A consumer brand sells construction sets to schools and families. It wants a small tracked robot that a beginner aged about ten screws together at a table, drives by remote, then programs to avoid obstacles alone. Owners will take it apart and build other vehicles from the same pieces, so the pieces must fit the brand's existing range. Building it must need no soldering, only small hand tools.

The robot runs indoors on dry hard floors and short carpet, and must turn on the spot. Children will hold a track while it is driving, and will press on the robot when they change cells. Cells must come out without tools. One switch must stop the drives, even with a computer connected.

A contract maker of light aluminium hardware and electronics will produce it. It cannot fund a large body mould for this product, and has few hands for fitting work, so pieces should repeat.

| Subject | Target or limit |
|---|---|
| Yearly volume | 20,000 kits |
| Length x width x height | at most 240 x 185 x 155 mm |
| Mass with cells | at most 1.2 kg |
| Supply | 9 V nominal, from AA cells (IEC LR6) |
| Speed on the level, unloaded | at least 0.5 m/s |
| Slope | 15 degrees |
| Clearance between the tracks | at least 12 mm |
| Either track held fast at full drive | 5 s without damage |
| Hand pressing down while changing cells | 50 N |
| Obstacle sensing ahead | 0.1 to 3 m |
| Remote | the brand's handset, 38 kHz infrared |
| Fit with the range | M4 screws, holes on an 8 mm grid or its multiples |
| Add-on modules | 6P6C sockets, at least four left free |

The designer's answer:

**What turning on the spot asks**

The slope is the easy load. At 1 kg, 15 degrees asks 9.81 × sin 15° = 2.5 N. Turning on the spot is harder, because the tracks scrub sideways. With 128 mm between axles and a friction coefficient of 1, the resisting moment is about 9.81 × 0.128 / 4 = 0.31 N m.

I choose a 6 V brushed gearmotor for each track, bought as one unit, with a 46.8 to 1 spur gearbox. It gives 185 rpm, 0.1 N m rated and 0.38 N m at stall. One turn of the pulley moves the track 194 mm, so the speed is 0.6 m/s and the rated thrust is 0.1 / 0.0308 = 3.2 N a track. With the tracks 134 mm apart, the pair gives 3.2 × 0.134 = 0.43 N m. A 60 to 1 gearbox would manage only 0.47 m/s. Half my ratio would give 0.22 N m, too little to turn the robot on rated torque.

**Two motors that do not fit on one axle**

A gearmotor with its tail board and socket is 60.1 mm long, so two end to end need 120.2 mm. Even at the 185 mm width limit, the tracks, side beams and brackets leave about 111 mm. I therefore put the motors at opposite corners, left front and right rear. Each track has one driven pulley and one idler, and both sides use the same pieces.

**A frame that becomes something else**

A folded sheet tub would be quick to build, but it could only ever be this robot. I use one extruded section, 24 x 8 mm in 6063-T6, sawn to 144, 96 and 128 mm for the side, cross and spine beams. It has two rows of 4.2 mm holes 16 mm apart each way, a serrated slot for M4 screws, and ports that can be tapped at a sawn end. One die serves four beams a kit.

The side beams bolt to the ends of the cross beam. The spine lies on top of the cross beam and carries everything above, so two M4 x 22 screws and the motor plugs release the whole upper half. The price is a short lap of 12 mm. A 50 N press at the front edge of the cell holder acts 81.4 mm ahead of the line where the cross beam's rounded edge starts to bear, and the screws stand only 3.6 mm behind that line: 50 × 81.4 / 3.6 / 2 = 565 N each. Tightened to 1 N m beyond its lock nut's drag, an M4 screw holds about 1 / (0.2 × 0.004) = 1,250 N. Moving the spine back by one hole pitch would lengthen the lap, but would leave the obstacle sensor only 5 mm ahead of the tracks instead of 21.

The motor brackets are flat 3 mm blanks of 6061-T6, and the nose plate is a 2 mm one. Both are stamped from strip, and neither needs a bend.

**A track that meshes without a tensioner**

A one-piece belt would need a 450 mm loop mould and could not be shortened for another build. I mould separate links in 70 Shore A silicone and join them with 2 mm stainless pins, 19 to a track.

The count comes from the pulley, which has 90 MXL teeth and is 57.7 mm across. A link must span a whole number of teeth, or successive links fall out of step. With eleven teeth and 19 links the pitch is 23.66 mm, and the pins run at a radius of 31.6 mm, which takes the 2.5 mm radius eyes 0.2 mm clear of the teeth. With 20 links the pins would run at 28.9 mm and the eyes would foul the teeth.

A sliding idler would add pieces and an adjustment that beginners get wrong. Instead, the tongue's hole is moulded 1 mm short, so each fitted link is stretched by 0.9 mm. I estimate 8 N of tension, still to be tested. A stalled motor pulls 0.38 / 0.0289 = 13 N at the rim. Half of that comes off the slack run, which keeps about 1.5 N.

The pulleys are slices of a toothed extrusion, 9 mm wide and reamed. This puts teeth, spokes and screw holes into one die for 80,000 pieces a year. A 40 mm pulley would lower the chassis by 9 mm and leave the lowest motor lead only 7 mm off the floor.

The driven pulley sits on a turned aluminium hub, locked by an M3 set screw on the flat of the gearbox shaft. Two runs at 8 N load that shaft with 16 N, 19.8 mm beyond the gearbox boss. That is 317 N mm, or 52 MPa in the 3.97 mm shaft. The idler pulley turns on two bought flanged bearings, 4 x 8 x 3 mm, on a cold-headed steel shaft. A moulded ring and a turned steel collar keep them in place.

**Cells on top, electronics between**

The cell holder would fit low between the motors, but the owner would have to turn the robot over to reach it. I put it on top and accept a higher centre of mass. Two identical 3 mm acrylic decks, laser-cut with no tool, stand 30 mm apart on moulded nylon posts. The controller lies between them, with eight 6P6C sockets along its sides. Push rivets nearer its ends would stand 3 mm off the range's grid, and the board would fit no other build. I therefore hold it with four M4 x 14 screws, 48 mm apart across and 64 mm along, whose heads clear the sockets by 0.3 mm. They take lock nuts, because thread lock can craze the acrylic.

The six cells give 9 V. Two bridges pulse this down to 6 V for the motors and limit each to 2.2 A, its stall current. Both stalled draw about 2 × 2.2 × 6 / 9 = 2.9 A, or 3.3 A with the logic and losses. A resettable fuse and a transistor against reversed cells protect the supply. A diode keeps USB power off the motor rail, so the slide switch stops the drives with a computer connected.

The ultrasonic board stands on the nose plate with its transducers 120 mm above the floor. The infrared receiver stands highest, on two more posts, where nothing shades it from above. Flat cables of 30 and 20 cm join them to the controller, wired pin 1 to pin 1 so that supply and ground cannot swap. The motor leads plug in at both ends.

**Building it and getting back in**

The factory solders the boards, including the small one on each motor's tail. The owner screws each gearmotor to its bracket first, because the side beam then covers the upper of its two countersunk heads. Frame, motors, hubs, pulleys and idlers follow, then the links and pins. The controller is screwed to the lower deck while the nuts beneath are easy to reach. That deck goes on with the spine, then the upper deck, receiver, nose and cells. Hex keys of 1.5, 2 and 2.5 mm, a screwdriver and a 7 mm spanner do it all, with removable thread lock on the set screws, hub screws, plain nuts and gearmotor screws. Undoing four screws, the supply plug and the receiver's cable frees the upper deck from above the controller.

**Check against the brief**

- Volume: 20,000 kits suit two extrusion dies, small moulds and strip tools. No body mould is needed.
- Size: met, 218 x 164 x 139 mm over transducers, tracks and receiver, against 240 x 185 x 155 mm.
- Mass: met by estimate, 1.0 kg of the 1.2 kg allowed.
- Supply: met, 9 V from six AA cells. They come out by hand, though the middle two must be lifted and slid forward from under the receiver board.
- Speed: met by calculation, 0.6 m/s where 0.5 m/s is asked.
- Slope and turning: met on rated torque, with 6.4 N for 2.5 N and 0.43 N m for 0.31 N m. Track friction, grip and balance are to be tested, on short carpet too.
- Clearance: met, about 16 mm under the left motor's lead, the lowest point; the limit is 12 mm.
- Held track: the slack run stays taut by estimate, until the silicone has lost about a fifth of its tension. Motor heating over 5 s is to be tested.
- Hand press: to be tested. The spine's screws see 565 N against 1,250 N, if the owner tightens them properly. A press on the holder's front corner puts about 45 N on one axle. With the track's pull that makes 48 N, or 48 × 19.8 / 6.1 = 156 MPa in a gearbox shaft, and about 190 MPa in an idler's thread. The yield strengths of both steels have yet to be confirmed above these.
- Sensing from 0.1 to 3 m: to be tested. Low objects close ahead may pass under the beam; if they do, a shorter nose plate must bring the transducers down.
- Remote: a 38 kHz receiver is fitted. Its range is to be tested.
- Fit with the range: met where pieces join each other, with M4 screws, beam holes at 16 mm, and the decks' edge rows and the controller's four holes on the 8 mm grid. M3 remains on the bought gearmotors and in the set screws. Missed by the cell holder, which sits on push rivets off the grid. May the bought cell holder keep its rivets, since the deck beneath it has edge holes that fit the range? If not, a holder that takes M4 screws on the grid has to be found, and the model doesn't have one.
- Modules: met, six sockets stay free where four are needed.
- Tools: met, as described.
- Stop switch: met in the circuit. The switch itself is not modelled: it must be given a place at a free edge of the controller, and its reach then tested.

The weak spots are my own trades, and these three stay open. The driven pulleys overhang on the gearbox bushes, which will wear: a running test must settle whether the shafts need an outer bearing. Nothing takes up slack if the silicone relaxes: its lasting tension must be measured, and the tongue's hole moulded shorter if too little remains. The spine's lap is short: should it lift with screws tightened by a child, the spine must be sawn one hole pitch longer and screwed through the cross beam's rear holes too. There are no seals, brakes or encoders, so the robot stays on dry floors and cannot measure its own travel.

design.py (build123d, millimetres) builds the pieces and their assembly, and ends with product, the parts list, where each made piece names the folder of its shop programs. Its other words: bodies: what moves as one, the first standing still; joins: how the copies of a body hold; joints: a tree, each at 0 in the pose drawn; loops: pins that close a linkage; couples: gears, screws, belts and cables; rolls: how it runs on the floor; cables: drawn only; order: each copy with the way it comes from, and how far; show: about six seconds of the product at work; along: threaded on before the wire is fixed; yearly: how many are made in a year; spec: the ratings, loads, sizes and flows of such a product; drives: what moves each axis. Part 1 of 2:

FILE: design.py
"""Tracked educational robot kit, built as the tank: x to its left, y to its rear, z up."""

import math

from build123d import *


LOW = (Align.CENTER, Align.CENTER, Align.MIN)
HIGH = (Align.CENTER, Align.CENTER, Align.MAX)

# The kit's grid and fasteners
GRID = 8
HOLE = 4.2
M4, M4_CORE = 4, 3.3
M3, M3_CORE, M3_CLEAR, M3_HEAD = 3, 2.5, 3.4, 6.75
NUT_H, LOCK_NUT_H = 3.2, 5
# Set screws, hub screws, plain nuts and the gearmotors' screws go in with removable thread lock

# Beams: two chambers, each with a pair of claws that take an M4 screw, and a serrated slot between them
BEAM_W, BEAM_T, BEAM_WALL, BEAM_EDGE = 24, 8, 1.1, 0.4
SIDE_L, CROSS_L, SPINE_L = 144, 96, 128
CHAMBER_IN = 3.2
CLAW_GAP, CLAW_W, CLAW_BACK, CLAW_STEM, PORT_DEPTH = 1.5, 4.1, (1.6, 2.3), 2.4, 7
SLOT_CREST, SLOT_ROOT, SLOT_PITCH, SLOT_RIBS = 3.4, 4, 0.7, 9
CROSS_Y, WHEEL_Y = 3 * GRID, SIDE_L / 2 - GRID
SPINE_SCREWS = [(x, CROSS_Y - GRID) for x in (-GRID, GRID)]  # through the cross beam
NOSE_W, NOSE_H, NOSE_T, NOSE_R = 24, 48, 2, 1.2
NOSE_HOLES = [(x * GRID, (y - 2.5) * GRID) for x in (-1, 0, 1) for y in range(6)]

# Pulley: 90 MXL teeth, four spokes with three open holes each
PULLEY_D, PULLEY_W, PULLEY_BORE, PULLEY_TEETH = 57.7, 9, 7.99, 90
GROOVE_DEPTH, GROOVE_TOP, GROOVE_FLOOR = 0.65, 1.25, 0.75
RIM_R, SPOKE_PLAIN, SPOKE_OPEN, SPOKE_SLIT, WINDOW_R = 25, 4.4, 2.4, 2.6, 3

# Track: a link's tongue points to -x, its fork to +x, its tread to +z.
# It is silicone of 70 Shore A. It spans a whole number of the pulley's teeth, so every link meshes, and its closed eyes clear them.
LINKS, LINK_SPAN, LINK_W = 19, 11, 30
LINK_PITCH = 4 * WHEEL_Y / (LINKS - PULLEY_TEETH / LINK_SPAN)
PIN_PATH_R = LINK_PITCH / 2 / math.sin(math.pi * LINK_SPAN / PULLEY_TEETH)
LINK_ARCH = math.sqrt(PIN_PATH_R**2 - (LINK_PITCH / 2) ** 2)  # from the pins' line to the middle of the pulley
LINK_SEAT_R = PULLEY_D / 2 + 0.05
KNUCKLE_R = 2.5
LINK_END, TONGUE_W, FORK_GAP = 8.3, 14, 14.4
WEB_T, TREAD_H, TREAD_END = 2, 3.8, 9.4
GUTTER_TOP, GUTTER_FLOOR = 5.6, 4.5
PIMPLE_D, PIMPLE_H, PIMPLE_AT, PIMPLE_STEP = 2.4, 0.6, 7, 10
HORN_AT, HORN_IN, HORN_FOOT, HORN_TIP, HORN_H = 5.7, 5, (5.4, 5.6), (1.8, 2.4), 6.5
LINK_TEETH, LINK_TOOTH_H, LINK_TOOTH = 7, 0.55, (1.05, 0.65)
LINK_HOLE, LINK_SWING = 4, (-5, 52)
TRACK_PIN_D, TRACK_PIN_L, TRACK_PIN_EDGE = 2, 30, 0.3
FORK_BORE, TONGUE_BORE = 1.7, 2.2  # the fork grips the pin and the tongue turns on it
# The tongue's hole is moulded short, so each link is stretched by 0.9 and the track pulls 8 N, over half of a stalled motor's 13 N
TONGUE_SHORT = 1
PIN_HOLES = [(TONGUE_SHORT - LINK_PITCH / 2, TONGUE_BORE), (LINK_PITCH / 2, FORK_BORE)]
TRACK_START = {"left": -5, "right": -13.5}  # the last pin of the lower run, from the rear axle

# Motor bracket: +y is up
BRACKET_T, BRACKET_HALF, BRACKET_FOOT, BRACKET_TOP, BRACKET_NECK = 3, 20.5, 14.5, 24.6, 12.6
BRACKET_WAIST = (4, 17)
BRACKET_R, BRACKET_BORE = (10, 12, 8, 2), 7.2
BRACKET_TAPS = [(-2 * GRID, 0), (2 * GRID, 0), (0, 2 * GRID)]
BRACKET_HOLES = [(-GRID, 20), (GRID, 20)]
BRACKET_SPARES = [(x, y) for x in (-12.5, 12.5) for y in (-GRID, GRID)]
BRACKET_ARC = 50

# Hub, idler shaft, bearing MF84ZZ, ring and collar
AXLE_D, AXLE_PLAY = 4, 0.03
HUB_D, HUB_T, HUB_SPIGOT, HUB_SET_ANGLE = 22, 5, 4, 45
HUB_TAPS, HUB_HOLES = [(-GRID, 0), (GRID, 0)], [(0, -GRID), (0, GRID)]
EDGE = 0.3
IDLER_THREAD, IDLER_SHOULDER, IDLER_SEAT, IDLER_SLOT = 15, (6, 4), 20, (0.8, 1.5)
IDLER_D = 3.98  # a slip fit in the bearings
BEARING_D, BEARING_W, BEARING_FLANGE, BEARING_INNER, BEARING_OUTER = 8, 3, (9.2, 0.6), 5.2, 7.2
RING_D, RING_T, SPACER_T = 7, 2, 3
COLLAR_D, COLLAR_T, COLLAR_LAND = 10, 4, (5.6, 0.2)  # the land bears on the inner ring alone
COLLAR_BORE, COLLAR_SCREW_Z = 4.05, COLLAR_LAND[1] + COLLAR_T / 2
SET_SCREW_L = 5

# Gearmotor 25GA-370, sold as one unit. Its gearbox: the face is z = 0 and the shaft points to +z
GEARBOX_D, GEARBOX_L, GEARBOX_BOSS, GEARBOX_END, SEAM = 25, 22, (7, 2.3), 5, 0.2
MOUNT_R, MOUNT_DEPTH = 8.5, 6.5
MOUNTS = [(-MOUNT_R, 0), (MOUNT_R, 0)]
RATIO = 46.8
SHAFT_OUT, SHAFT_IN, SHAFT_FLAT, SHAFT_FLAT_FROM = 26.5, 17.5, 3.5, 12
OUTPUT_D, OUTPUT_W, OUTPUT_Z, END_FLOAT = 10, 3.4, -9.2, 0.1  # the output gear, without its teeth

# Its brushed motor, size 370: the face is z = 0
MOTOR_D, MOTOR_L, MOTOR_WALL, MOTOR_FRONT, MOTOR_BOSS = 24.4, 31, 0.8, 2.5, (6.2, 1.4)
MOTOR_SHAFT, MOTOR_NOSE, MOTOR_STUB = 2, 4.2, 7
PINION_D, PINION_W = 5.6, 2.5  # the motor's pinion, without its teeth
LANCE, LANCE_DEPTH, LANCE_ANGLE = [(-5.4, -8), (-5.4, -17.5), (-4.4, -17.5), (-2.4, -13.5), (-2.4, -8)], 1.2, 35
MOTOR_STAKE, MOTOR_STAKE_Z, MOTOR_STAKE_ANGLES = (1, 2.4, 1), -1.9, [side * angle for side in (-1, 1) for angle in (60, 120)]
END_CAP_T, END_CAP_BOSS, END_CAP_KEY = 3, 2.2, 2.4
MOTOR_TAGS, TAG, TAG_SUNK = [(0, -9), (0, 9)], (2, 0.5, 4), 2
TAG_COLLAR = (4.4, 0.5)  # the motor board sits on these, clear of the steel can
MOTOR_RPM, MOTOR_RATED, MOTOR_STALL, GEAR_YIELD = 8700, 0.0034, 0.013, 0.62  # at 6 V, in N m

# Decks, posts and cell holder
DECK_W, DECK_L, DECK_T, DECK_R = 90, 104, 3, 16
DECK_Y = -5 * GRID
POST_D, POST_L, POST_THREAD = 7, 30, 14
POSTS = [(x, y) for y in (-5 * GRID, 5 * GRID) for x in (-4 * GRID, 4 * GRID)]
MASTS = [(-GRID, 6 * GRID), (GRID, 6 * GRID)]
DECK_SPARES = [(x, y) for y in (-4 * GRID, 4 * GRID) for x in (-4 * GRID, 4 * GRID)]
DECK_SCREWS = [(-GRID, -3 * GRID), (GRID, 3 * GRID)]  # through the spine beam
CELL_D, CELL_L, CELL_PITCH = 14.3, 50.3, 14.6  # IEC LR6
HOLDER_W, HOLDER_L, HOLDER_H, HOLDER_WALL = 90, 58, 15.5, 1.2
HOLDER_RIVETS = [(x * CELL_PITCH, y) for y in (-22, 22) for x in (-2, 2)]  # between the cells
LEAD_X, LEAD_GAP = -2 * CELL_PITCH, 4
CELL_X = [(k - 2.5) * CELL_PITCH for k in range(6)]
CELL_Z, CRADLE_R = HOLDER_WALL + CELL_D / 2, 7.5
EYELET_D, EYELET_HEAD, EYELET_SEAT, EYELET_PROUD = 3, 6, 8.6, 0.8
SPRING_L = HOLDER_L - 2 * HOLDER_WALL - EYELET_PROUD - CELL_L
SPRING_WIRE, SPRING_FOOT, SPRING_TIP, SPRING_BITE = 0.6, 5.5, 2.4, 0.3
RIVET_HEAD, RIVET_FLANGE, RIVET_D, RIVET_BARB, RIVET_PIN = (7, 1.8), (5.6, 0.6), 4, 4.9, 2.2  # they hold the cell holder

# Circuit boards, each seen from its parts' side
PCB_T, PIN_PITCH = 1.6, 2.54
SHORT_GRIP = HOLDER_WALL + DECK_T
MAIN_W, MAIN_L, MAIN_R = 58, 80, 5
MAIN_HOLES = [(x, y) for y in (-4 * GRID, 4 * GRID) for x in (-3 * GRID, 3 * GRID)]  # the screws' heads clear the jacks by 0.3
JACK_ROW = [(k - 1.5) * 14.2 for k in range(4)]
MAIN_JACKS = [Location((side * MAIN_W / 2, y, PCB_T), (0, 0, side * 90)) for side in (-1, 1) for y in JACK_ROW]
MAIN_HEADERS = [Location((x, -MAIN_L / 2, PCB_T)) for x in (-4.6, 4.6)]
MAIN_INLET = Location((-8, MAIN_L / 2, PCB_T), (0, 0, 180))
SONAR_W, SONAR_H, SONAR_R, SONAR_TAB = 56, 24, 4, (37, 24.5, 12)
SONAR_EYE_Y = 20
SONAR_EYES = [(-2 * GRID, SONAR_EYE_Y), (2 * GRID, SONAR_EYE_Y)]
SONAR_HOLES = [(x, 0) for x in (-GRID, 0, GRID)]
SONAR_JACK = Location((0, 25, PCB_T), (0, 0, 180))
SONAR_SPARES = [(k * PIN_PITCH, 9.8) for k in (-1, 0, 1)]  # for a pin header, in place of the jack
EYE_D, EYE_L, EYE_MOUTH, EYE_LEGS = 16, 11.5, 13, [(0, -5), (0, 5)]
IR_W, IR_L, IR_R = 24, 48, 3
IR_HOLES = [(x, y) for x in (-GRID, GRID) for y in (-GRID, 0, GRID)]
IR_JACK = Location((0, IR_L / 2 + 1, 0), (0, 180, 180))
IR_SPARES = [(-9.5, 13.5 + k * PIN_PITCH) for k in range(4)]
IR_EYE, IR_EYE_LEGS, IR_EYE_RISE = (0, -19.5), [(k * PIN_PITCH, 0) for k in (-1, 0, 1)], 1.2
TAIL_BORE, TAIL_FLAT, TAG_HOLE = 6.4, 11.6, 2.3
TAIL_SOCKET = Location((-13, 0, PCB_T), (0, 0, -90))

# Connectors: each stands on its board at z = 0, with its mouth at y = 0 facing -y, or on top in the upright jack
JACK_W, JACK_D, JACK_H, TOP_JACK_H = 13.2, 14, 13.2, 15
PLUG_W, PLUG_H, PLUG_L, PLUG_IN, PLUG_Z, PLUG_PLAY = 9.65, 6.6, 14, 11, 2.2, 0.1  # 6P6C, FCC part 68
JACK_PEGS = [(-5.08, 3.8), (5.08, 3.8)]
JACK_LEGS = [((k - 2.5) * PIN_PITCH / 2, 10.15 + PIN_PITCH * (k % 2)) for k in range(6)]
PEG_D, PEG_HOLE, LEG_D, LEG_HOLE, LEG_L = 3, 3.2, 0.6, 0.9, 3
HEADER_W, HEADER_D, HEADER_H, HEADER_LEGS = 9, 9.2, 7.2, [(-1.905, 8), (1.905, 8)]  # pluggable terminal MC 1,5/2-G-3,81
TERMINAL_W, TERMINAL_L, TERMINAL_TOP, TERMINAL_SCREW_Y = 8.4, 8, 8.8, -4.8
CAGE_W, CAGE_L, CAGE_FLOOR, CAGE_TOP = 2.6, 5, -0.8, 4.8
INLET_W, INLET_D, INLET_H, INLET_AXIS = 9, 14.4, 11, 6.5  # barrel 5.5 x 2.1, PJ-102AH
INLET_LEGS, INLET_HOLE = [(0, 13.7), (0, 7.7), (4.7, 10.7)], 1.6  # pin, sleeve and break contact
BARREL_D, BARREL_L, BARREL_PIN, BARREL_LEAN, BARREL_ELBOW, BARREL_TAIL = 5.5, 9.5, 2.1, 25, 7.5, 22
SOCKET_W, SOCKET_D, SOCKET_H = 7.4, 7, 5  # two poles, 2.5 mm, surface-mount
SOCKET_LEGS, SOCKET_TABS = [(-1.25, 7.4), (1.25, 7.4)], [(-4.2, 2.6), (4.2, 2.6)]
SOCKET_FOOT, SOCKET_TAB = (0.7, 2.4, 0.6), (1.2, 2.6, 0.3)
POWER_HOLE, POWER_LEG = 1.3, 0.9
PLUG_GRIP = 0.04  # by which plugs and rivet pins are wider than their sockets

# Where things stand
AXLE_Z = PIN_PATH_R + TREAD_H + PIMPLE_H
FRAME_IN = CROSS_L / 2
FRAME_OUT = FRAME_IN + BEAM_T
GEARBOX_X = FRAME_IN - BRACKET_T
PULLEY_X = FRAME_OUT + IDLER_SHOULDER[1] + RING_T + BEARING_FLANGE[1]
TRACK_X = PULLEY_X + PULLEY_W / 2
CROSS_Z = AXLE_Z + 2 * GRID
SPINE_Z = CROSS_Z + BEAM_T
NOSE_Y = CROSS_Y - SPINE_L
SONAR_Z = SPINE_Z + NOSE_H - GRID
LOWER_Z = SPINE_Z + BEAM_T / 2
UPPER_Z = LOWER_Z + DECK_T + POST_L
MAIN_Z = LOWER_Z + DECK_T + SPACER_T
HOLDER_Z = UPPER_Z + DECK_T
IR_Z = HOLDER_Z + POST_L
DRIVE_SPOKES, IDLER_SPOKES = (165, 105), (35, 5)  # degrees, left and right


def polar(radius, degrees):
    return radius * math.cos(math.radians(degrees)), radius * math.sin(math.radians(degrees))


def turned(outline):
    """The half section (radius, z) of a round piece."""
    with BuildSketch(Plane.XZ) as section:
        Polygon(*outline, align=None)
    return section.sketch


# ---------------------------------------------------------------- frame


def beam_section(port=M4_CORE):
    """The extruded section: 24 along x, 8 along y, the slot open to +y."""
    chamber_w = BEAM_W / 2 - BEAM_WALL - CHAMBER_IN
    top = BEAM_T / 2
    flank = [((SLOT_ROOT if k % 2 else SLOT_CREST) / 2, top - 0.5 - k * SLOT_PITCH / 2) for k in range(2 * SLOT_RIBS)]
    flank = [(SLOT_ROOT / 2, top), *flank]
    claw = [(CLAW_W / 2, CLAW_GAP / 2), (CLAW_W / 2, CLAW_BACK[0]), (CLAW_STEM / 2, CLAW_BACK[1]), (CLAW_STEM / 2, top - BEAM_WALL)]
    with BuildSketch() as section:
        RectangleRounded(BEAM_W, BEAM_T, BEAM_EDGE)
        with GridLocations(2 * CHAMBER_IN + chamber_w, 0, 2, 1):
            RectangleRounded(chamber_w, BEAM_T - 2 * BEAM_WALL, BEAM_EDGE, mode=Mode.SUBTRACT)
        with GridLocations(2 * GRID, 0, 2, 1):
            for turn in (0, 180):
                Polygon(*claw, *[(-x, y) for x, y in claw[::-1]], align=None, rotation=turn)
            Circle(port / 2, mode=Mode.SUBTRACT)
        Polygon(*[(-x, y) for x, y in flank], *flank[::-1], align=None, mode=Mode.SUBTRACT)
    return section.sketch


def beam_holes(length):
    return [(x, GRID + 2 * GRID * k - length / 2) for x in (-GRID, GRID) for k in range(length // (2 * GRID))]


def beam(length, tapped_ends):
    """A beam along y with its slot on top; tapped_ends: -1, 1 or both."""
    with BuildPart() as part:
        extrude(Plane.XZ * beam_section(), amount=length / 2, both=True)
        with Locations(*beam_holes(length)):
            Cylinder(HOLE / 2, BEAM_T, mode=Mode.SUBTRACT)
        for end in tapped_ends:
            with Locations(Plane.XZ.offset(-end * length / 2)):
                with GridLocations(2 * GRID, 0, 2, 1):
                    Cylinder(M4 / 2, 2 * PORT_DEPTH, mode=Mode.SUBTRACT)
    return part.part


def make_side_beam():
    return beam(SIDE_L, [])


def make_cross_beam():
    return beam(CROSS_L, [-1, 1])


def make_spine_beam():
    return beam(SPINE_L, [-1])


def make_nose_plate():
    with BuildPart() as plate:
        with BuildSketch():
            RectangleRounded(NOSE_W, NOSE_H, NOSE_R)
            with Locations(*NOSE_HOLES):
                Circle(HOLE / 2, mode=Mode.SUBTRACT)
        extrude(amount=NOSE_T)
    return plate.part


def bracket_corners():
    """The bracket's outline as (x, y, corner radius)."""
    half = list(zip((BRACKET_HALF, BRACKET_HALF, BRACKET_NECK, BRACKET_NECK), (-BRACKET_FOOT, *BRACKET_WAIST, BRACKET_TOP), BRACKET_R))
    return half + [(-x, y, r) for x, y, r in half[::-1]]


def bracket_slots():
    """Curved slots for turning the gearbox on the bracket."""
    with BuildSketch() as slots:
        for middle in (0, 180):
            SlotArc(Edge.make_circle(MOUNT_R, start_angle=middle - BRACKET_ARC / 2, end_angle=middle + BRACKET_ARC / 2), M3_CLEAR)
    return slots.sketch


def make_motor_bracket():
    with BuildPart() as bracket:
        with BuildSketch() as outline:
            Polygon(*[c[:2] for c in bracket_corners()], align=None)
            for x, y, radius in bracket_corners():
                fillet(outline.vertices().sort_by_distance((x, y, 0))[0], radius)
            Circle(BRACKET_BORE / 2, mode=Mode.SUBTRACT)
            for holes, d in ((BRACKET_TAPS, M4), (BRACKET_HOLES, HOLE), (BRACKET_SPARES, M3_CLEAR)):
                with Locations(*holes):
                    Circle(d / 2, mode=Mode.SUBTRACT)
        extrude(amount=BRACKET_T)
        extrude(bracket_slots(), amount=BRACKET_T, dir=(0, 0, 1), mode=Mode.SUBTRACT)
        with Locations((0, -MOUNT_R, BRACKET_T), (0, MOUNT_R, BRACKET_T)):
            CounterSinkHole(M3_CLEAR / 2, M3_HEAD / 2, counter_sink_angle=90)
    return bracket.part


def deck_holes():
    rim = [(x * 5 * GRID, k * GRID) for x in (-1, 1) for k in range(-4, 5)] + [(k * GRID, y * 6 * GRID) for y in (-1, 1) for k in range(-4, 5)]
    spine = [(side * x, y) for x, y in DECK_SCREWS for side in (-1, 1)]
    return rim + POSTS + DECK_SPARES + MAIN_HOLES + HOLDER_RIVETS + spine


def make_deck():
    with BuildPart() as deck:
        with BuildSketch():
            RectangleRounded(DECK_W, DECK_L, DECK_R)
            with Locations(*deck_holes()):
                Circle(HOLE / 2, mode=Mode.SUBTRACT)
        extrude(amount=DECK_T)
    return deck.part


def post_blank():
    with BuildPart() as post:
        with BuildSketch():
            Circle(POST_D / 2)
            Circle(M4_CORE / 2, mode=Mode.SUBTRACT)
        extrude(amount=POST_L)
    return post.part


def make_post():
    with BuildPart() as post:
        add(post_blank())
        with Locations((0, 0, 0), (0, 0, POST_L - POST_THREAD)):
            Cylinder(M4 / 2, POST_THREAD, align=LOW, mode=Mode.SUBTRACT)
    return post.part


def washer(outside, bore, height):
    with BuildPart() as part:
        Cylinder(outside / 2, height, align=LOW)
        Hole(bore / 2)
    return part.part


def make_idler_ring():
    return washer(RING_D, HOLE, RING_T)


def make_board_spacer():
    return washer(RING_D, HOLE, SPACER_T)


# ---------------------------------------------------------------- wheels and tracks


def pulley_window():
    """The room between two spokes, with the three holes that open into it."""
    with BuildSketch() as window:
        Circle(RIM_R)
        with Locations((SPOKE_PLAIN, SPOKE_OPEN)):
            Rectangle(RIM_R, RIM_R, align=(Align.MIN, Align.MIN), mode=Mode.INTERSECT)
        fillet(window.vertices().sort_by(Axis.Y)[-1], WINDOW_R)
        fillet(window.vertices().sort_by_distance((0, 0, 0))[0], WINDOW_R - 0.8)
        with Locations(*[(k * GRID, 0) for k in (1, 2, 3)]):
            Circle(HOLE / 2)
        with Locations((GRID, 0), (2 * GRID, 0), (3 * GRID - 0.5, 0)):
            Rectangle(SPOKE_SLIT, 2 * SPOKE_OPEN, align=(Align.CENTER, Align.MIN))
    return window.sketch


def pulley_section(bore=PULLEY_BORE):
    tip = PULLEY_D / 2
    with BuildSketch() as section:
        Circle(tip)
        with PolarLocations(0, PULLEY_TEETH):
            Polygon((tip - GROOVE_DEPTH, -GROOVE_FLOOR / 2), (tip, -GROOVE_TOP / 2), (tip, GROOVE_TOP / 2), (tip - GROOVE_DEPTH, GROOVE_FLOOR / 2),
                    align=None, mode=Mode.SUBTRACT)
        with PolarLocations(0, 4):
            add(pulley_window(), mode=Mode.SUBTRACT)
        Circle(bore / 2, mode=Mode.SUBTRACT)
    return section.sketch


def make_pulley():
    with BuildPart() as pulley:
        extrude(pulley_section(), amount=PULLEY_W / 2, both=True)
        chamfer(pulley.edges().filter_by(GeomType.CIRCLE).filter_by(lambda e: abs(e.radius - PULLEY_BORE / 2) < 0.01), EDGE)
    return pulley.part


def hub_outline():
    """(radius, z) from the spigot's end to the back; the pulley seats on z = 0."""
    spigot, flange = (PULLEY_BORE - AXLE_PLAY) / 2, HUB_D / 2
    return [(spigot - EDGE, HUB_SPIGOT), (spigot, HUB_SPIGOT - EDGE), (spigot, 0), (flange - EDGE, 0), (flange, -EDGE), (flange, EDGE - HUB_T),
            (flange - EDGE, -HUB_T)]


def make_hub():
    bore = AXLE_D / 2
    with BuildPart() as hub:
        revolve(turned([(bore, HUB_SPIGOT), *hub_outline(), (bore + EDGE, -HUB_T), (bore, EDGE - HUB_T)]), Axis.Z)
        with Locations(*HUB_TAPS):
            Hole(M4 / 2)
        with Locations(*HUB_HOLES):
            Hole(HOLE / 2)
        with Locations(Plane((0, 0, -HUB_T / 2), z_dir=(*polar(1, HUB_SET_ANGLE), 0))):
            Cylinder(M3 / 2, HUB_D, align=LOW, mode=Mode.SUBTRACT)
    return hub.part


def idler_outline(thread=M4, seat=IDLER_D):
    """(radius, z) from the threaded tip to the slotted end; the shoulder bears on z = 0."""
    shoulder, rise = IDLER_SHOULDER[0] / 2, IDLER_SHOULDER[1]
    end = rise + IDLER_SEAT
    return [(thread / 2 - 0.4, -IDLER_THREAD), (thread / 2, 0.4 - IDLER_THREAD), (thread / 2, 0), (shoulder - EDGE, 0), (shoulder, EDGE),
            (shoulder, rise - EDGE),
            (shoulder - EDGE, rise), (seat / 2, rise), (seat / 2, end - EDGE), (seat / 2 - EDGE, end)]


def make_idler_shaft():
    end = IDLER_SHOULDER[1] + IDLER_SEAT
    with BuildPart() as shaft:
        revolve(turned([(0, -IDLER_THREAD), *idler_outline(), (0, end)]), Axis.Z)
        with Locations((0, 0, end)):
            Box(2 * AXLE_D, *IDLER_SLOT, align=HIGH, mode=Mode.SUBTRACT)
    return shaft.part


def collar_outline():
    land, rise = COLLAR_LAND[0] / 2, COLLAR_LAND[1]
    rim, top = COLLAR_D / 2, rise + COLLAR_T
    return [(land, 0), (land + rise, rise), (rim - EDGE, rise), (rim, rise + EDGE), (rim, top - EDGE), (rim - EDGE, top)]


def make_collar():
    with BuildPart() as collar:
        revolve(turned([(COLLAR_BORE / 2, 0), *collar_outline(), (COLLAR_BORE / 2, COLLAR_LAND[1] + COLLAR_T)]), Axis.Z)
        with Locations(Plane((0, 0, COLLAR_SCREW_Z), z_dir=(1, 0, 0))):
            Cylinder(M3 / 2, COLLAR_D, align=LOW, mode=Mode.SUBTRACT)
    return collar.part


def make_bearing_inner_ring():
    return washer(BEARING_INNER, AXLE_D, BEARING_W)


def make_bearing_outer_ring():
    """With its shields; the flange lies on z = 0."""
    shield, ring, seat, flange, step = BEARING_INNER / 2 + 0.03, BEARING_OUTER / 2, BEARING_D / 2, BEARING_FLANGE[0] / 2, BEARING_FLANGE[1]
    with BuildPart() as outer:
        revolve(turned([(shield, 0.2), (ring, 0.2), (ring, 0.05), (flange, 0.05), (flange, step), (seat, step), (seat, BEARING_W), (ring, BEARING_W),
                        (ring, BEARING_W - 0.2), (shield, BEARING_W - 0.2)]), Axis.Z)
    return outer.part


def link_side():
    """A link from the side: two knuckles, two tread bars and the web that arches round the pulley."""
    pin = LINK_PITCH / 2
    ramp = math.degrees(math.atan2(TREAD_H, TREAD_END - pin) - math.acos(KNUCKLE_R / math.hypot(TREAD_H, TREAD_END - pin)))
    dx, dz = polar(KNUCKLE_R, ramp)
    crown = LINK_SEAT_R + WEB_T
    gutter = math.sqrt(crown**2 - GUTTER_FLOOR**2) - LINK_ARCH
    half = [(GUTTER_FLOOR, gutter), (GUTTER_TOP, TREAD_H), (TREAD_END, TREAD_H), (pin + dx, dz), (pin, -KNUCKLE_R)]
    with BuildSketch(Plane.XZ) as side:
        with BuildLine():
            Polyline(*half, *[(-x, z) for x, z in half[::-1]])
            ThreePointArc((-GUTTER_FLOOR, gutter), (0, crown - LINK_ARCH), half[0])
        make_face()
        with Locations((0, -LINK_ARCH)):
            Circle(LINK_SEAT_R, mode=Mode.SUBTRACT)
        with Locations((-pin, 0), (pin, 0)):
            Circle(KNUCKLE_R)
    return side.sketch


def link_teeth():
    root, tip = LINK_SEAT_R + 0.2, LINK_SEAT_R - LINK_TOOTH_H
    step = 360 / PULLEY_TEETH
    with BuildSketch(Plane.XZ) as teeth:
        with Locations((0, -LINK_ARCH)):
            with PolarLocations(0, LINK_TEETH, 90 - step * (LINK_TEETH - 1) / 2, step * LINK_TEETH):
                Polygon((tip, -LINK_TOOTH[1] / 2), (root, -LINK_TOOTH[0] / 2 - 0.1), (root, LINK_TOOTH[0] / 2 + 0.1), (tip, LINK_TOOTH[1] / 2), align=None)
    return teeth.sketch


def link_solid():
    """The link without its pin holes."""
    pimple_r = (PIMPLE_D**2 / 4 + PIMPLE_H**2) / (2 * PIMPLE_H)
    horn_y, horn_z = HORN_IN + HORN_FOOT[1] / 2, LINK_SEAT_R - LINK_ARCH
    with BuildPart() as link:
        extrude(link_side(), amount=LINK_W / 2, both=True)
        extrude(link_teeth(), amount=HORN_IN - 0.3, both=True)
        for x in (-HORN_AT, HORN_AT):
            for y in (-horn_y, horn_y):
                with BuildSketch(Plane.XY.offset(horn_z)):
                    with Locations((x, y)):
                        Rectangle(*HORN_FOOT)
                with BuildSketch(Plane.XY.offset(horn_z - HORN_H)):
                    with Locations((x, math.copysign(horn_y - 0.7, y))):
                        Rectangle(*HORN_TIP)
                loft()
        with Locations(*[(x, k * PIMPLE_STEP, TREAD_H + PIMPLE_H - pimple_r) for x in (-PIMPLE_AT, PIMPLE_AT) for k in (-1, 0, 1)]):
            Sphere(pimple_r, arc_size1=math.degrees(math.asin(1 - PIMPLE_H / pimple_r)), align=None)
        with Locations((LINK_END, 0)):
            Box(GRID, FORK_GAP, 4 * TREAD_H, align=(Align.MIN, Align.CENTER, Align.CENTER), mode=Mode.SUBTRACT)
        with Locations((-LINK_END, -LINK_W / 2), (-LINK_END, LINK_W / 2)):
            Box(GRID, LINK_W - TONGUE_W, 4 * TREAD_H, align=(Align.MAX, Align.CENTER, Align.CENTER), mode=Mode.SUBTRACT)
        with Locations((0, -GRID), (0, GRID)):
            Hole(LINK_HOLE / 2)
    return link.part


def make_track_link():
    with BuildPart() as link:
        add(link_solid())
        for x, bore in PIN_HOLES:
            with Locations((x, 0, 0)):
                Cylinder(bore / 2, LINK_W, rotation=(90, 0, 0), mode=Mode.SUBTRACT)
    return link.part


def make_track_pin():
    with BuildPart() as pin:
        Cylinder(TRACK_PIN_D / 2, TRACK_PIN_L)
        chamfer(pin.edges().filter_by(GeomType.CIRCLE), TRACK_PIN_EDGE)
    return pin.part


def track_pins(start):
    """(y, z) of a track's pins: a link's pitch apart on a path round both pulleys, whose height closes the loop."""

    def halve(too_small, low, high):
        for _ in range(40):
            low, high = ((low + high) / 2, high) if too_small((low + high) / 2) else (low, (low + high) / 2)
        return low

    def point(s, r):
        half = math.pi * r + 2 * WHEEL_Y
        side, s = (1, -1)[int(s // half) % 2], s % half
        y, z = (WHEEL_Y + r * math.sin(s / r), -r * math.cos(s / r)) if s < math.pi * r else (WHEEL_Y + math.pi * r - s, r)
        return side * y, AXLE_Z - PIN_PATH_R + r + side * z

    def walk(r):
        run = [start]
        for _ in range(LINKS):
            run.append(halve(lambda s: math.dist(point(s, r), point(run[-1], r)) < LINK_PITCH, run[-1], run[-1] + 1.2 * LINK_PITCH))
        return run

    r = halve(lambda r: walk(r)[-1] - start > 2 * math.pi * r + 4 * WHEEL_Y, PIN_PATH_R - 1, PIN_PATH_R + 1)
    return [point(s, r) for s in walk(r)[:-1]]


def link_planes(x, pins):
    """Link k has its fork on pin k and its tongue on the pin before."""
    ends = [(Vector(x, *pins[k - 1]), Vector(x, *pins[k])) for k in range(LINKS)]
    return [Plane((a + b) / 2, x_dir=b - a, z_dir=(b - a).cross(Vector(1, 0, 0))) for a, b in ends]


def meshed(angle, links, y):
    """The angle nearest to this one at which the pulley at y has its grooves under the links' teeth."""
    link, step = max(links, key=lambda plane: plane.origin.Y * y), 360 / PULLEY_TEETH
    tooth = math.degrees(math.atan2(link.origin.Z - AXLE_Z, link.origin.Y - y))
    return tooth + step * round((angle - tooth) / step)


# ---------------------------------------------------------------- gearmotor, bought


def make_gearbox_case():
    """Base, case and cap with their seams, round five stages of spur gears."""
    r, boss, bore = GEARBOX_D / 2, GEARBOX_BOSS[0] / 2, AXLE_D / 2 + 0.01
    seams = [p for z in (-GEARBOX_END, GEARBOX_END - GEARBOX_L) for p in ((r, z + SEAM), (r - SEAM, z), (r, z - SEAM))]
    with BuildPart() as case:
        revolve(turned([(bore, GEARBOX_BOSS[1]), (boss - EDGE, GEARBOX_BOSS[1]), (boss, GEARBOX_BOSS[1] - EDGE), (boss, 0), (r - EDGE, 0), (r, -EDGE),
                        *seams, (r, EDGE - GEARBOX_L), (r - EDGE, -GEARBOX_L), (bore, -GEARBOX_L)]), Axis.Z)
        with Locations((0, 0, -GEARBOX_L)):
            Cylinder(MOTOR_BOSS[0] / 2, GEARBOX_L - SHAFT_IN, align=LOW, mode=Mode.SUBTRACT)
        with Locations((0, 0, OUTPUT_Z - END_FLOAT)):
            Cylinder(OUTPUT_D / 2 + 0.5, OUTPUT_W + 2 * END_FLOAT, align=LOW, mode=Mode.SUBTRACT)
        with Locations(*MOUNTS):
            Hole(M3 / 2, MOUNT_DEPTH)
    return case.part


def make_output_shaft():
    axle = (AXLE_D - AXLE_PLAY) / 2
    with BuildPart() as shaft:
        revolve(turned([(0, -SHAFT_IN), (axle, -SHAFT_IN), (axle, SHAFT_OUT - EDGE), (axle - EDGE, SHAFT_OUT), (0, SHAFT_OUT)]), Axis.Z)
        with Locations((0, 0, OUTPUT_Z)):
            Cylinder(OUTPUT_D / 2, OUTPUT_W, align=LOW)
        with Locations((SHAFT_FLAT - AXLE_D / 2, 0, SHAFT_FLAT_FROM)):
            Box(AXLE_D, AXLE_D, SHAFT_OUT, align=(Align.MIN, Align.CENTER, Align.MIN), mode=Mode.SUBTRACT)
    return shaft.part


def make_motor_can():
    """The steel can with its two magnets and its front bush."""
    r, boss, bore = MOTOR_D / 2, MOTOR_BOSS[0] / 2, MOTOR_SHAFT / 2 + 0.02
    with BuildPart() as can:
        revolve(turned([(bore, MOTOR_BOSS[1]), (boss, MOTOR_BOSS[1]), (boss, 0), (r, 0), (r, -MOTOR_L), (r - MOTOR_WALL, -MOTOR_L),
                        (r - MOTOR_WALL, -MOTOR_FRONT), (bore, -MOTOR_FRONT)]), Axis.Z)
        fillet(can.edges().filter_by(GeomType.CIRCLE).filter_by(lambda e: e.radius > r - 0.1).sort_by(Axis.Z)[-1], 1)
        with BuildSketch(Plane.XY.offset(-4)):  # magnets
            Circle(r - MOTOR_WALL / 2)
            Circle(8.2, mode=Mode.SUBTRACT)
            Rectangle(3, MOTOR_D, mode=Mode.SUBTRACT)
        extrude(amount=-18)
        for middle in (90, 270):  # lances that stop the magnets, and the notches that key the end cap
            for s in (-1, 1):
                angle = middle + s * LANCE_ANGLE
                with BuildSketch(Plane(polar(r - LANCE_DEPTH, angle), x_dir=polar(1, angle + 90), z_dir=polar(1, angle))):
                    Polygon(*[(s * u, z) for u, z in LANCE][::s], align=None)
                extrude(amount=2 * LANCE_DEPTH, mode=Mode.SUBTRACT)
            with Locations((*polar(r, middle), -MOTOR_L)):
                Box(END_CAP_KEY, 3 * MOTOR_WALL, END_CAP_T, align=LOW, mode=Mode.SUBTRACT)
        with Locations(*[Location((*polar(r, angle), MOTOR_STAKE_Z), (0, 0, angle)) for angle in MOTOR_STAKE_ANGLES]):
            Box(*MOTOR_STAKE, mode=Mode.SUBTRACT)
    return can.part


def make_motor_end_cap():
    """The plastic brush holder that shuts the can; its outer face is z = 0."""
    with BuildPart() as cap:
        Cylinder(MOTOR_D / 2 - MOTOR_WALL, END_CAP_T, align=HIGH)
        Box(END_CAP_KEY, MOTOR_D - 0.4, END_CAP_T, align=HIGH)
        Cylinder(MOTOR_BOSS[0] / 2, END_CAP_BOSS, align=LOW)
        Hole(MOTOR_SHAFT / 2 + 0.02)
        with Locations(*MOTOR_TAGS):
            Cylinder(TAG_COLLAR[0] / 2, TAG_COLLAR[1], align=LOW)
            Box(*TAG[:2], 2 * TAG_SUNK, mode=Mode.SUBTRACT)
    return cap.part


def make_motor_tag():
    with BuildPart() as tag:
        with Locations((0, 0, -TAG_SUNK)):
            Box(*TAG[:2], TAG_SUNK + TAG[2], align=LOW)
        chamfer(tag.edges().filter_by(Axis.Y).group_by(Axis.Z)[-1], 0.5)
    return tag.part


def make_motor_rotor():
    """Shaft, pinion, three-pole armature and commutator."""
    with BuildPart() as rotor:
        with Locations((0, 0, MOTOR_NOSE)):
            Cylinder(MOTOR_SHAFT / 2, MOTOR_NOSE + MOTOR_L + MOTOR_STUB, align=HIGH)
            Cylinder(PINION_D / 2, PINION_W, align=HIGH)
        with BuildSketch(Plane.XY.offset(-5)):
            Circle(7.8)
            with PolarLocations(6, 3):
                Rectangle(5, 1.6, mode=Mode.SUBTRACT)
        extrude(amount=-16)
        with Locations((0, 0, -MOTOR_FRONT - END_FLOAT)):
            Cylinder(2.2, MOTOR_L - MOTOR_FRONT - END_CAP_T - 2 * END_FLOAT, align=HIGH)
    return rotor.part


# ---------------------------------------------------------------- circuit boards


def spots(place, points):
    """Where a connector's legs meet its board."""
    return [tuple((place * Pos(x, y)).position)[:2] for x, y in points]


def jack_holes(place):
    return [(spots(place, JACK_PEGS), PEG_HOLE), (spots(place, JACK_LEGS), LEG_HOLE)]


def bare_board(outline, holes):
    with BuildPart() as board:
        with BuildSketch():
            add(outline)
            for points, d in holes:
                with Locations(*points):
                    Circle(d / 2, mode=Mode.SUBTRACT)
        extrude(amount=PCB_T)
    return board.part


def main_outline():
    with BuildSketch() as outline:
        RectangleRounded(MAIN_W, MAIN_L, MAIN_R)
    return outline.sketch


def make_controller_board():
    power = [([p for place in MAIN_HEADERS for p in spots(place, HEADER_LEGS)], POWER_HOLE), (spots(MAIN_INLET, INLET_LEGS), INLET_HOLE)]
    return bare_board(main_outline(), [(MAIN_HOLES, HOLE), *power, *[h for place in MAIN_JACKS for h in jack_holes(place)]])


def sonar_outline():
    wide, narrow, drop = SONAR_TAB
    waist = SONAR_EYE_Y - SONAR_H / 2
    with BuildSketch() as outline:
        with Locations((0, SONAR_EYE_Y)):
            RectangleRounded(SONAR_W, SONAR_H, SONAR_R)
        Polygon((-narrow / 2, waist - drop), (narrow / 2, waist - drop), (wide / 2, waist), (-wide / 2, waist), align=None)
        fillet(outline.vertices().filter_by(lambda v: v.Y < waist + 0.1 and abs(v.X) < wide / 2 + 0.1), 1.5)
    return outline.sketch


def make_ultrasonic_board():
    legs = [(x + u, y + v) for x, y in SONAR_EYES for u, v in EYE_LEGS]
    return bare_board(sonar_outline(), [(SONAR_HOLES, HOLE), (legs, POWER_HOLE), (SONAR_SPARES, LEG_HOLE), *jack_holes(SONAR_JACK)])


def ir_outline():
    with BuildSketch() as outline:
        RectangleRounded(IR_W, IR_L, IR_R)
    return outline.sketch


def make_infrared_board():
    return bare_board(ir_outline(), [(IR_HOLES, HOLE), (spots(Pos(*IR_EYE), IR_EYE_LEGS) + IR_SPARES, LEG_HOLE), *jack_holes(IR_JACK)])


def tail_outline():
    with BuildSketch() as outline:
        Circle(MOTOR_D / 2)
        with Locations((-TAIL_FLAT / 2, 0)):
            RectangleRounded(TAIL_FLAT + 3, 16, 1)
    return outline.sketch


def make_motor_board():
    return bare_board(tail_outline(), [([(0, 0)], TAIL_BORE), (MOTOR_TAGS, TAG_HOLE)])


# ---------------------------------------------------------------- connectors and sensors, bought

FRONT = (Align.CENTER, Align.MIN, Align.MIN)
BACK = (Align.CENTER, Align.MAX, Align.MIN)


def legs(points, d, length=LEG_L):
    with BuildPart() as part:
        with Locations(*points):
            Cylinder(d / 2, length, align=HIGH)
    return part.part


def jack_pegs(length=LEG_L):
    """Two snap pegs, slit at their tips."""
    with BuildPart() as pegs:
        add(legs(JACK_PEGS, PEG_D, length))
        chamfer(pegs.edges().filter_by(GeomType.CIRCLE).group_by(Axis.Z)[0], 0.5)
        with Locations(*[(x, y, -0.5) for x, y in JACK_PEGS]):
            Box(PEG_D + 1, 0.6, length, align=HIGH, mode=Mode.SUBTRACT)
    return pegs.part


def plug_room():
    """The mouth for a 6P6C plug that enters along +y, with the ledges behind which its latch catches."""
    top = PLUG_Z + PLUG_H
    with BuildPart() as room:
        with Locations((0, 0, PLUG_Z - PLUG_PLAY)):
            Box(PLUG_W + 2 * PLUG_PLAY, PLUG_IN, PLUG_H + 2 * PLUG_PLAY, align=FRONT)
        with Locations((0, 0, top)):
            Box(6.4, PLUG_IN, 1.6, align=FRONT)
            Box(4, PLUG_IN, 3.2, align=FRONT)
        with Locations((0, 1.5, top)):
            Box(6.4, PLUG_IN - 1.5, 3.2, align=FRONT)
    return room.part


TOP_ENTRY = Location((0, 0, TOP_JACK_H), (-90, 0, 0))


def make_modular_jack():
    with BuildPart() as jack:
        Box(JACK_W, JACK_D, JACK_H, align=FRONT)
        add(plug_room(), mode=Mode.SUBTRACT)
        with Locations(*[(x, JACK_D, 0) for x, _ in JACK_LEGS]):  # the contacts' slots in its back
            Box(LEG_D, 0.8, 3.5, align=BACK, mode=Mode.SUBTRACT)
        with Locations((0, JACK_D, PLUG_Z + PLUG_H)):  # the window of the core that moulds the latch's ledges
            Box(4, JACK_D - PLUG_IN, 1.8, align=BACK, mode=Mode.SUBTRACT)
        add([jack_pegs(), legs(JACK_LEGS, LEG_D)])
    return jack.part


def make_upright_jack():
    with BuildPart() as jack:
        Box(JACK_W, JACK_D, TOP_JACK_H, align=FRONT)
        add(TOP_ENTRY * plug_room(), mode=Mode.SUBTRACT)
        add([jack_pegs(2.4), legs(JACK_LEGS, LEG_D, 2.4)])
    return jack.part


def make_modular_plug():
    """As it sits in its jack."""
    top = PLUG_Z + PLUG_H
    with BuildPart() as plug:
        with Locations((0, PLUG_IN, PLUG_Z)):
            Box(PLUG_W, PLUG_L, PLUG_H, align=BACK)
        with BuildSketch(Plane.YZ):
            Polygon((10.5, top), (10.5, top + 0.8), (1.6, top + 2.2), (1.6, top + 1.5), (9.5, top + 0.25), (9.5, top), align=None)
        extrude(amount=3, both=True)
        with BuildSketch(Plane.YZ):
            Polygon((1.6, top + 1.5), (1.6, top + 2.2), (-3, top + 2.9), (-3, top + 2.2), align=None)
        extrude(amount=1.6, both=True)
    return plug.part


def make_terminal_header():
    with BuildPart() as header:
        Box(HEADER_W, HEADER_D, HEADER_H, align=FRONT)
        with Locations((0, 0, 0.9)):
            Box(HEADER_W - 1.4, 6.5, HEADER_H - 1.8, align=FRONT, mode=Mode.SUBTRACT)
        add(legs(HEADER_LEGS, POWER_LEG))
    return header.part


def make_terminal_plug():
    """The housing of two screw cages, as it sits in its header."""
    with BuildPart() as plug:
        with Locations((0, 0, 0.9)):
            Box(HEADER_W - 1.4 + PLUG_GRIP, 6.5, HEADER_H - 1.8 + PLUG_GRIP / 2, align=FRONT)
        with BuildSketch(Plane.YZ):
            Polygon((-0.1, -2), (-0.1, 0.9), (0, 0.9), (0, HEADER_H), (-1.5, TERMINAL_TOP), (-TERMINAL_L, TERMINAL_TOP), (-TERMINAL_L, -2), align=None)
        extrude(amount=TERMINAL_W / 2, both=True)
        for x, _ in HEADER_LEGS:
            with Locations((x, -TERMINAL_L, CAGE_FLOOR)):
                Box(CAGE_W, CAGE_L, CAGE_TOP - CAGE_FLOOR, align=FRONT, mode=Mode.SUBTRACT)
            with Locations((x, TERMINAL_SCREW_Y, CAGE_TOP)):
                Cylinder(1.4, TERMINAL_TOP, align=LOW, mode=Mode.SUBTRACT)
    return plug.part


def make_terminal_cage():
    """The nut of a cage, over its wire, with the slotted screw."""
    head = TERMINAL_TOP - 1
    with BuildPart() as cage:
        with Locations((0, CAGE_L - TERMINAL_L, CAGE_TOP - 2)):
            Box(CAGE_W, CAGE_L - 0.5, 2, align=BACK)
        with Locations((0, TERMINAL_SCREW_Y, head)):
            Cylinder(1.25, head - CAGE_TOP, align=HIGH)
            Box(0.5, CAGE_W, 0.6, align=HIGH, mode=Mode.SUBTRACT)
    return cage.part


def make_power_inlet():
    with BuildPart() as inlet:
        Box(INLET_W, 3.5, INLET_H, align=FRONT)
        Box(INLET_W, INLET_D, INLET_AXIS, align=FRONT)
        with Locations(Plane((0, 0, INLET_AXIS), z_dir=(0, 1, 0))):
            Cylinder(4, INLET_D, align=LOW)
            Cylinder(BARREL_D / 2, BARREL_L, align=LOW, mode=Mode.SUBTRACT)
            Cylinder(BARREL_PIN / 2, BARREL_L, align=LOW)
        with Locations(INLET_LEGS[2]):  # the break contact runs down its side
            Box(1.2, 1.2, 3, align=LOW)
        add(legs(INLET_LEGS, INLET_HOLE - 0.4))
    return inlet.part


def make_barrel_plug():
    """An angled plug with a ribbed tail, as it sits in its inlet."""
    with BuildPart() as plug:
        with Locations(Plane((0, 0, INLET_AXIS), z_dir=(0, 1, 0))):
            Cylinder(BARREL_D / 2, BARREL_L, align=LOW)
            Cylinder(BARREL_PIN / 2, BARREL_L, align=LOW, mode=Mode.SUBTRACT)
            Cylinder(4.5, BARREL_ELBOW + 5, align=HIGH)
        tail = Plane((0, -BARREL_ELBOW, INLET_AXIS), z_dir=(-polar(1, BARREL_LEAN)[0], 0, polar(1, BARREL_LEAN)[1]))
        with Locations(tail):
            Cylinder(3.6, 11, align=LOW)
            Cylinder(1.9, BARREL_TAIL, align=LOW)
        for k in range(5):
            with Locations(tail.offset(12 + 2 * k)):
                Cylinder(3.2 - 0.2 * k, 1.1, align=LOW)
    return plug.part


def make_motor_socket():
    with BuildPart() as socket:
        Box(SOCKET_W, SOCKET_D, SOCKET_H, align=FRONT)
        with Locations((0, 0, 0.6)):
            Box(SOCKET_W - 1.4, 5, SOCKET_H - 1.2, align=FRONT, mode=Mode.SUBTRACT)
        with Locations((0, 0, SOCKET_H - 1)):
            Box(2.4, 4, 1, align=FRONT, mode=Mode.SUBTRACT)
        for places, size in ((SOCKET_LEGS, SOCKET_FOOT), (SOCKET_TABS, SOCKET_TAB)):
            with Locations(*places):
                Box(*size, align=LOW)
    return socket.part

def make_motor_plug():
    with BuildPart() as plug:
        with Locations((0, 5, 0.6)):
            Box(SOCKET_W - 1.4 + PLUG_GRIP, 7, SOCKET_H - 1.2 + PLUG_GRIP / 2, align=BACK)
        with Locations((0, -1, 0.6)):
            Box(SOCKET_W - 0.4, 1, SOCKET_H - 0.6, align=BACK)
    return plug.part


def make_transducer():
    """An open 40 kHz transducer: the aluminium can with its cone."""
    r, mouth = EYE_D / 2, EYE_MOUTH / 2
    with BuildPart() as can:
        revolve(turned([(0, 0), (r, 0), (r, EYE_L - 0.7), (r - 0.25, EYE_L - 0.2), (r - 0.7, EYE_L), (mouth, EYE_L), (mouth, EYE_L - 0.5),
                        (r - 0.5, EYE_L - 0.5), (r - 0.5, 4), (0.8, 4), (0.8, 6), (3.5, 8), (3.3, 8.2), (0, 6.3)]), Axis.Z)
        add(legs(EYE_LEGS, POWER_LEG))
    return can.part


def make_transducer_mesh():
    with BuildPart() as mesh:
        with BuildSketch(Plane.XY.offset(EYE_L - 0.8)):
            Circle(EYE_D / 2 - 0.5)
            with Locations(*[(x, y) for x in range(-6, 7) for y in range(-6, 7) if math.hypot(x, y) < EYE_MOUTH / 2 - 0.3]):
                Rectangle(0.65, 0.65, mode=Mode.SUBTRACT)
        extrude(amount=0.3)
    return mesh.part


def make_infrared_receiver():
    """A 5 mm dome that stands on its three legs."""
    with BuildPart() as receiver:
        Cylinder(3, 1, align=LOW)
        Cylinder(2.5, 6, align=LOW)
        fillet(receiver.edges().sort_by(Axis.Z)[-1], 2.2)
        add(legs(IR_EYE_LEGS, LEG_D, IR_EYE_RISE + LEG_L))
    return receiver.part


# ---------------------------------------------------------------- cell holder, bought

FRONT_EYELETS, REAR_EYELETS = [0, 1, 2, 4], [1, 3, 5]


def wall_plane(k, side):
    """On the inside of the holder's front (-1) or rear wall, at cell k, looking in."""
    return Plane((CELL_X[k], side * (HOLDER_L / 2 - HOLDER_WALL), CELL_Z), x_dir=(1, 0, 0), z_dir=(0, -side, 0))


EYELETS = [wall_plane(k, -1) for k in FRONT_EYELETS] + [wall_plane(k, 1) for k in REAR_EYELETS]
SPRINGS = [wall_plane(k, -1 if k % 2 else 1) for k in range(6)]


def make_cell_holder():
    inside = (HOLDER_W - 2 * HOLDER_WALL, HOLDER_L - 2 * HOLDER_WALL)
    with BuildPart() as tray:
        Box(HOLDER_W, HOLDER_L, HOLDER_H, align=LOW)
        fillet(tray.edges().filter_by(Axis.Z), 0.6)
        with Locations((0, 0, HOLDER_WALL)):
            Box(*inside, HOLDER_H, align=LOW, mode=Mode.SUBTRACT)
        with BuildSketch(Plane.XZ) as cradles:
            with Locations((0, HOLDER_WALL + 2)):
                Rectangle(inside[0], 4)
            with Locations(*[(x, HOLDER_WALL + CRADLE_R) for x in CELL_X]):
                Circle(CRADLE_R, mode=Mode.SUBTRACT)
        for y in (-12, 12):
            extrude(cradles.sketch.moved(Pos(0, y)), amount=6, both=True)
        with Locations(*HOLDER_RIVETS):
            Hole(HOLE / 2)
        with Locations(*[wall.offset(-HOLDER_WALL) for wall in EYELETS]):
            Cylinder(EYELET_SEAT / 2, 0.5, align=LOW, mode=Mode.SUBTRACT)
            Cylinder(EYELET_D / 2, HOLDER_WALL, align=LOW, mode=Mode.SUBTRACT)
        with Locations(*[wall.offset(-HOLDER_WALL) for k, wall in enumerate(SPRINGS) if k != 1]):  # slits that anchor the springs
            Box(0.8, 5, HOLDER_WALL / 2, align=LOW, mode=Mode.SUBTRACT)
        with Locations(*[(LEAD_X + side * LEAD_GAP / 2, -HOLDER_L / 2, 0.6) for side in (-1, 1)]):  # the leads' way out
            Box(1.6, HOLDER_WALL, 4.5, align=FRONT, mode=Mode.SUBTRACT)
    return tray.part


def make_holder_eyelet():
    """A contact, split and rolled over outside the wall."""
    out = 0.5 - HOLDER_WALL
    with BuildPart() as eyelet:
        revolve(turned([(0, EYELET_PROUD), (2.2, EYELET_PROUD), (EYELET_HEAD / 2, 0), (EYELET_D / 2, 0), (EYELET_D / 2, out), (2.7, out), (2.5, out - 0.5),
                        (1.6, out - 0.6), (1.1, out), (1.1, 0.3), (0, 0.3)]), Axis.Z)
        with Locations((0, 0, out)):
            with PolarLocations(2.4, 6):
                Box(1.6, 0.6, 1, align=HIGH, mode=Mode.SUBTRACT)
    return eyelet.part


def make_holder_spring():
    """A conical contact spring, as the cell presses it."""
    wire, foot, tip = SPRING_WIRE, SPRING_FOOT, SPRING_TIP
    rise = SPRING_L + SPRING_BITE - wire
    with BuildPart() as spring:
        with BuildLine() as path:
            Helix(pitch=rise / 3, height=rise, radius=foot, center=(0, 0, wire / 2), cone_angle=-math.degrees(math.atan((foot - tip) / rise)))
        with BuildSketch(Plane(path.line @ 0, z_dir=path.line % 0)):
            Circle(wire / 2)
        sweep(is_frenet=True)
    return spring.part


def make_holder_links():
    # The wires that put the cells in series, from each spring's foot to the next contact
    y, contact, top = HOLDER_L / 2 - HOLDER_WALL - SPRING_WIRE / 2, EYELET_HEAD / 2 - 0.3, HOLDER_H - SPRING_WIRE - 0.3
    runs = [(CELL_X[k] - SPRING_FOOT - SPRING_WIRE / 2, CELL_X[k - 1] + contact, -y if k % 2 else y) for k in range(2, 6)]
    runs += [(CELL_X[1] - contact, CELL_X[1] - SPRING_FOOT + SPRING_WIRE / 2, -y)]
    with BuildPart() as links:
        for a, b, wall in runs:
            with Locations(((a + b) / 2, wall, CELL_Z)):
                Box(abs(a - b), SPRING_WIRE, SPRING_WIRE)
        with BuildSketch(Plane.XZ.offset(-y)):
            with BuildLine():
                foot = CELL_X[0] - SPRING_FOOT - SPRING_WIRE
                FilletPolyline((foot, CELL_Z), (foot, top), (CELL_X[5], top), (CELL_X[5], CELL_Z + contact), radius=1.5)
            trace(line_width=SPRING_WIRE)
        extrude(amount=SPRING_WIRE / 2, both=True)
    return links.part


def make_cell():
    with BuildPart() as cell:
        Cylinder(CELL_D / 2, CELL_L - 1.2, align=LOW)
        chamfer(cell.edges().filter_by(GeomType.CIRCLE), 0.4)
        Cylinder(2.55, CELL_L, align=LOW)
    return cell.part


# ---------------------------------------------------------------- fasteners, bought


def button_screw(length):
    """ISO 7380 M4."""
    with BuildPart() as screw:
        with BuildSketch(Plane.XZ):
            with BuildLine():
                Polyline((1.6, 2.2), (0, 2.2), (0, -length), (1.55, -length), (2, 0.45 - length), (2, 0), (3.8, 0), (3.8, 0.35))
                RadiusArc((3.8, 0.35), (1.6, 2.2), -4.4)
            make_face()
        revolve(axis=Axis.Z)
        with BuildSketch(Plane.XY.offset(2.2)):
            RegularPolygon(1.25, 6, major_radius=False)
        extrude(amount=-1.4, mode=Mode.SUBTRACT)
    return screw.part


def make_screw_m4x8():
    return button_screw(8)


def make_screw_m4x14():
    return button_screw(14)


def make_screw_m4x16():
    return button_screw(16)


def make_screw_m4x22():
    return button_screw(22)


def socket_screw(outline, key, top, depth):
    with BuildPart() as screw:
        revolve(turned(outline), Axis.Z)
        with BuildSketch(Plane.XY.offset(top)):
            RegularPolygon(key / 2, 6, major_radius=False)
        extrude(amount=-depth, mode=Mode.SUBTRACT)
    return screw.part


def make_screw_m3x8():
    return socket_screw([(0, 0), (0, -8), (1.2, -8), (1.5, -7.7), (1.5, -1.86), (3.36, 0)], 2, 0, 1.3)


def make_set_screw():
    return socket_screw([(0, 0), (0, -SET_SCREW_L), (1.15, -SET_SCREW_L), (1.5, 0.35 - SET_SCREW_L), (1.5, 0)], 1.5, 0, 2)


def make_nut():
    with BuildPart() as nut:
        with BuildSketch():
            RegularPolygon(3.5, 6, major_radius=False)
        extrude(amount=NUT_H)
        revolve(turned([(2, 0), (3.5, 0), (4.1, 0.4), (4.1, NUT_H - 0.4), (3.5, NUT_H), (2, NUT_H)]), Axis.Z, mode=Mode.INTERSECT)
    return nut.part


def make_lock_nut():
    """ISO 10511 M4."""
    with BuildPart() as nut:
        add(make_nut())
        revolve(turned([(2, NUT_H), (3.3, NUT_H), (3.3, LOCK_NUT_H - 0.5), (2.8, LOCK_NUT_H), (2, LOCK_NUT_H)]), Axis.Z)
    return nut.part


def rivet_sleeve(grip):
    """Its two legs spread under the deck."""
    r, barb, bore, flange = RIVET_D / 2, RIVET_BARB / 2, (RIVET_PIN - PLUG_GRIP) / 2, RIVET_FLANGE[0] / 2
    with BuildPart() as sleeve:
        revolve(turned([(bore, RIVET_FLANGE[1]), (bore, -grip - 2.4), (r - 0.4, -grip - 2.4), (barb, -grip - 0.4), (barb, -grip),
                        (r, -grip), (r, 0), (flange, 0), (flange, RIVET_FLANGE[1])]), Axis.Z)
        with Locations((0, 0, -1.5)):
            Box(2 * RIVET_D, 1.2, 2 * grip, align=HIGH, mode=Mode.SUBTRACT)
    return sleeve.part


def rivet_pin(grip):
    """Pushed home, its head covers the sleeve's flange."""
    r, head, flange, tip = RIVET_PIN / 2, RIVET_HEAD[0] / 2, RIVET_FLANGE[0] / 2, -grip - 2.8
    with BuildPart() as pin:
        revolve(turned([(0, RIVET_HEAD[1]), (0, tip), (r - 0.4, tip), (r, tip + 0.4), (r, RIVET_FLANGE[1]), (flange, RIVET_FLANGE[1]), (flange, 0), (head, 0),
                        (head, 1), (head - 1.2, RIVET_HEAD[1])]), Axis.Z)
    return pin.part


def make_short_rivet_sleeve():
    return rivet_sleeve(SHORT_GRIP)


def make_short_rivet_pin():
    return rivet_pin(SHORT_GRIP)


# ---------------------------------------------------------------- places

SIDES = (1, -1)  # left, right
FLIP = Rot(180, 0, 0)


def across(side, x, y, z, angle=90):
    """A place whose z points out of that side of the robot; angle turns its x from the rear upward."""
    return Plane((side * x, y, z), x_dir=(0, *polar(1, angle)), z_dir=(side, 0, 0)).location


def on_deck(points, z):
    return [Pos(x, DECK_Y + y, z) for x, y in points]


BRACKETS = [across(s, GEARBOX_X, -s * WHEEL_Y, AXLE_Z) * Rot(0, 0, -90) for s in SIDES]
GEARBOXES = [across(s, GEARBOX_X, -s * WHEEL_Y, AXLE_Z, s * 90) for s in SIDES]  # the left motor's socket points down, the right one's up
MOTORS = [g * Pos(0, 0, -GEARBOX_L) for g in GEARBOXES]
END_CAPS = [m * Pos(0, 0, -MOTOR_L) * FLIP for m in MOTORS]
TAILS = [c * Pos(0, 0, TAG_COLLAR[1]) for c in END_CAPS]
TRACK_PINS = [track_pins(start) for start in TRACK_START.values()]
TRACK_LINKS = [link_planes(s * TRACK_X, pins) for s, pins in zip(SIDES, TRACK_PINS)]
DRIVE_ANGLES = [meshed(a, links, -s * WHEEL_Y) for a, links, s in zip(DRIVE_SPOKES, TRACK_LINKS, SIDES)]
IDLER_ANGLES = [meshed(a, links, s * WHEEL_Y) for a, links, s in zip(IDLER_SPOKES, TRACK_LINKS, SIDES)]
HUBS = [across(s, PULLEY_X, -s * WHEEL_Y, AXLE_Z, a) for s, a in zip(SIDES, DRIVE_ANGLES)]
HUB_SCREW_WAYS = [h * Rot(0, 0, HUB_SET_ANGLE) for h in HUBS]
IDLERS = [across(s, FRAME_OUT, s * WHEEL_Y, AXLE_Z, -15) for s in SIDES]
BEARING_Z = IDLER_SHOULDER[1] + RING_T
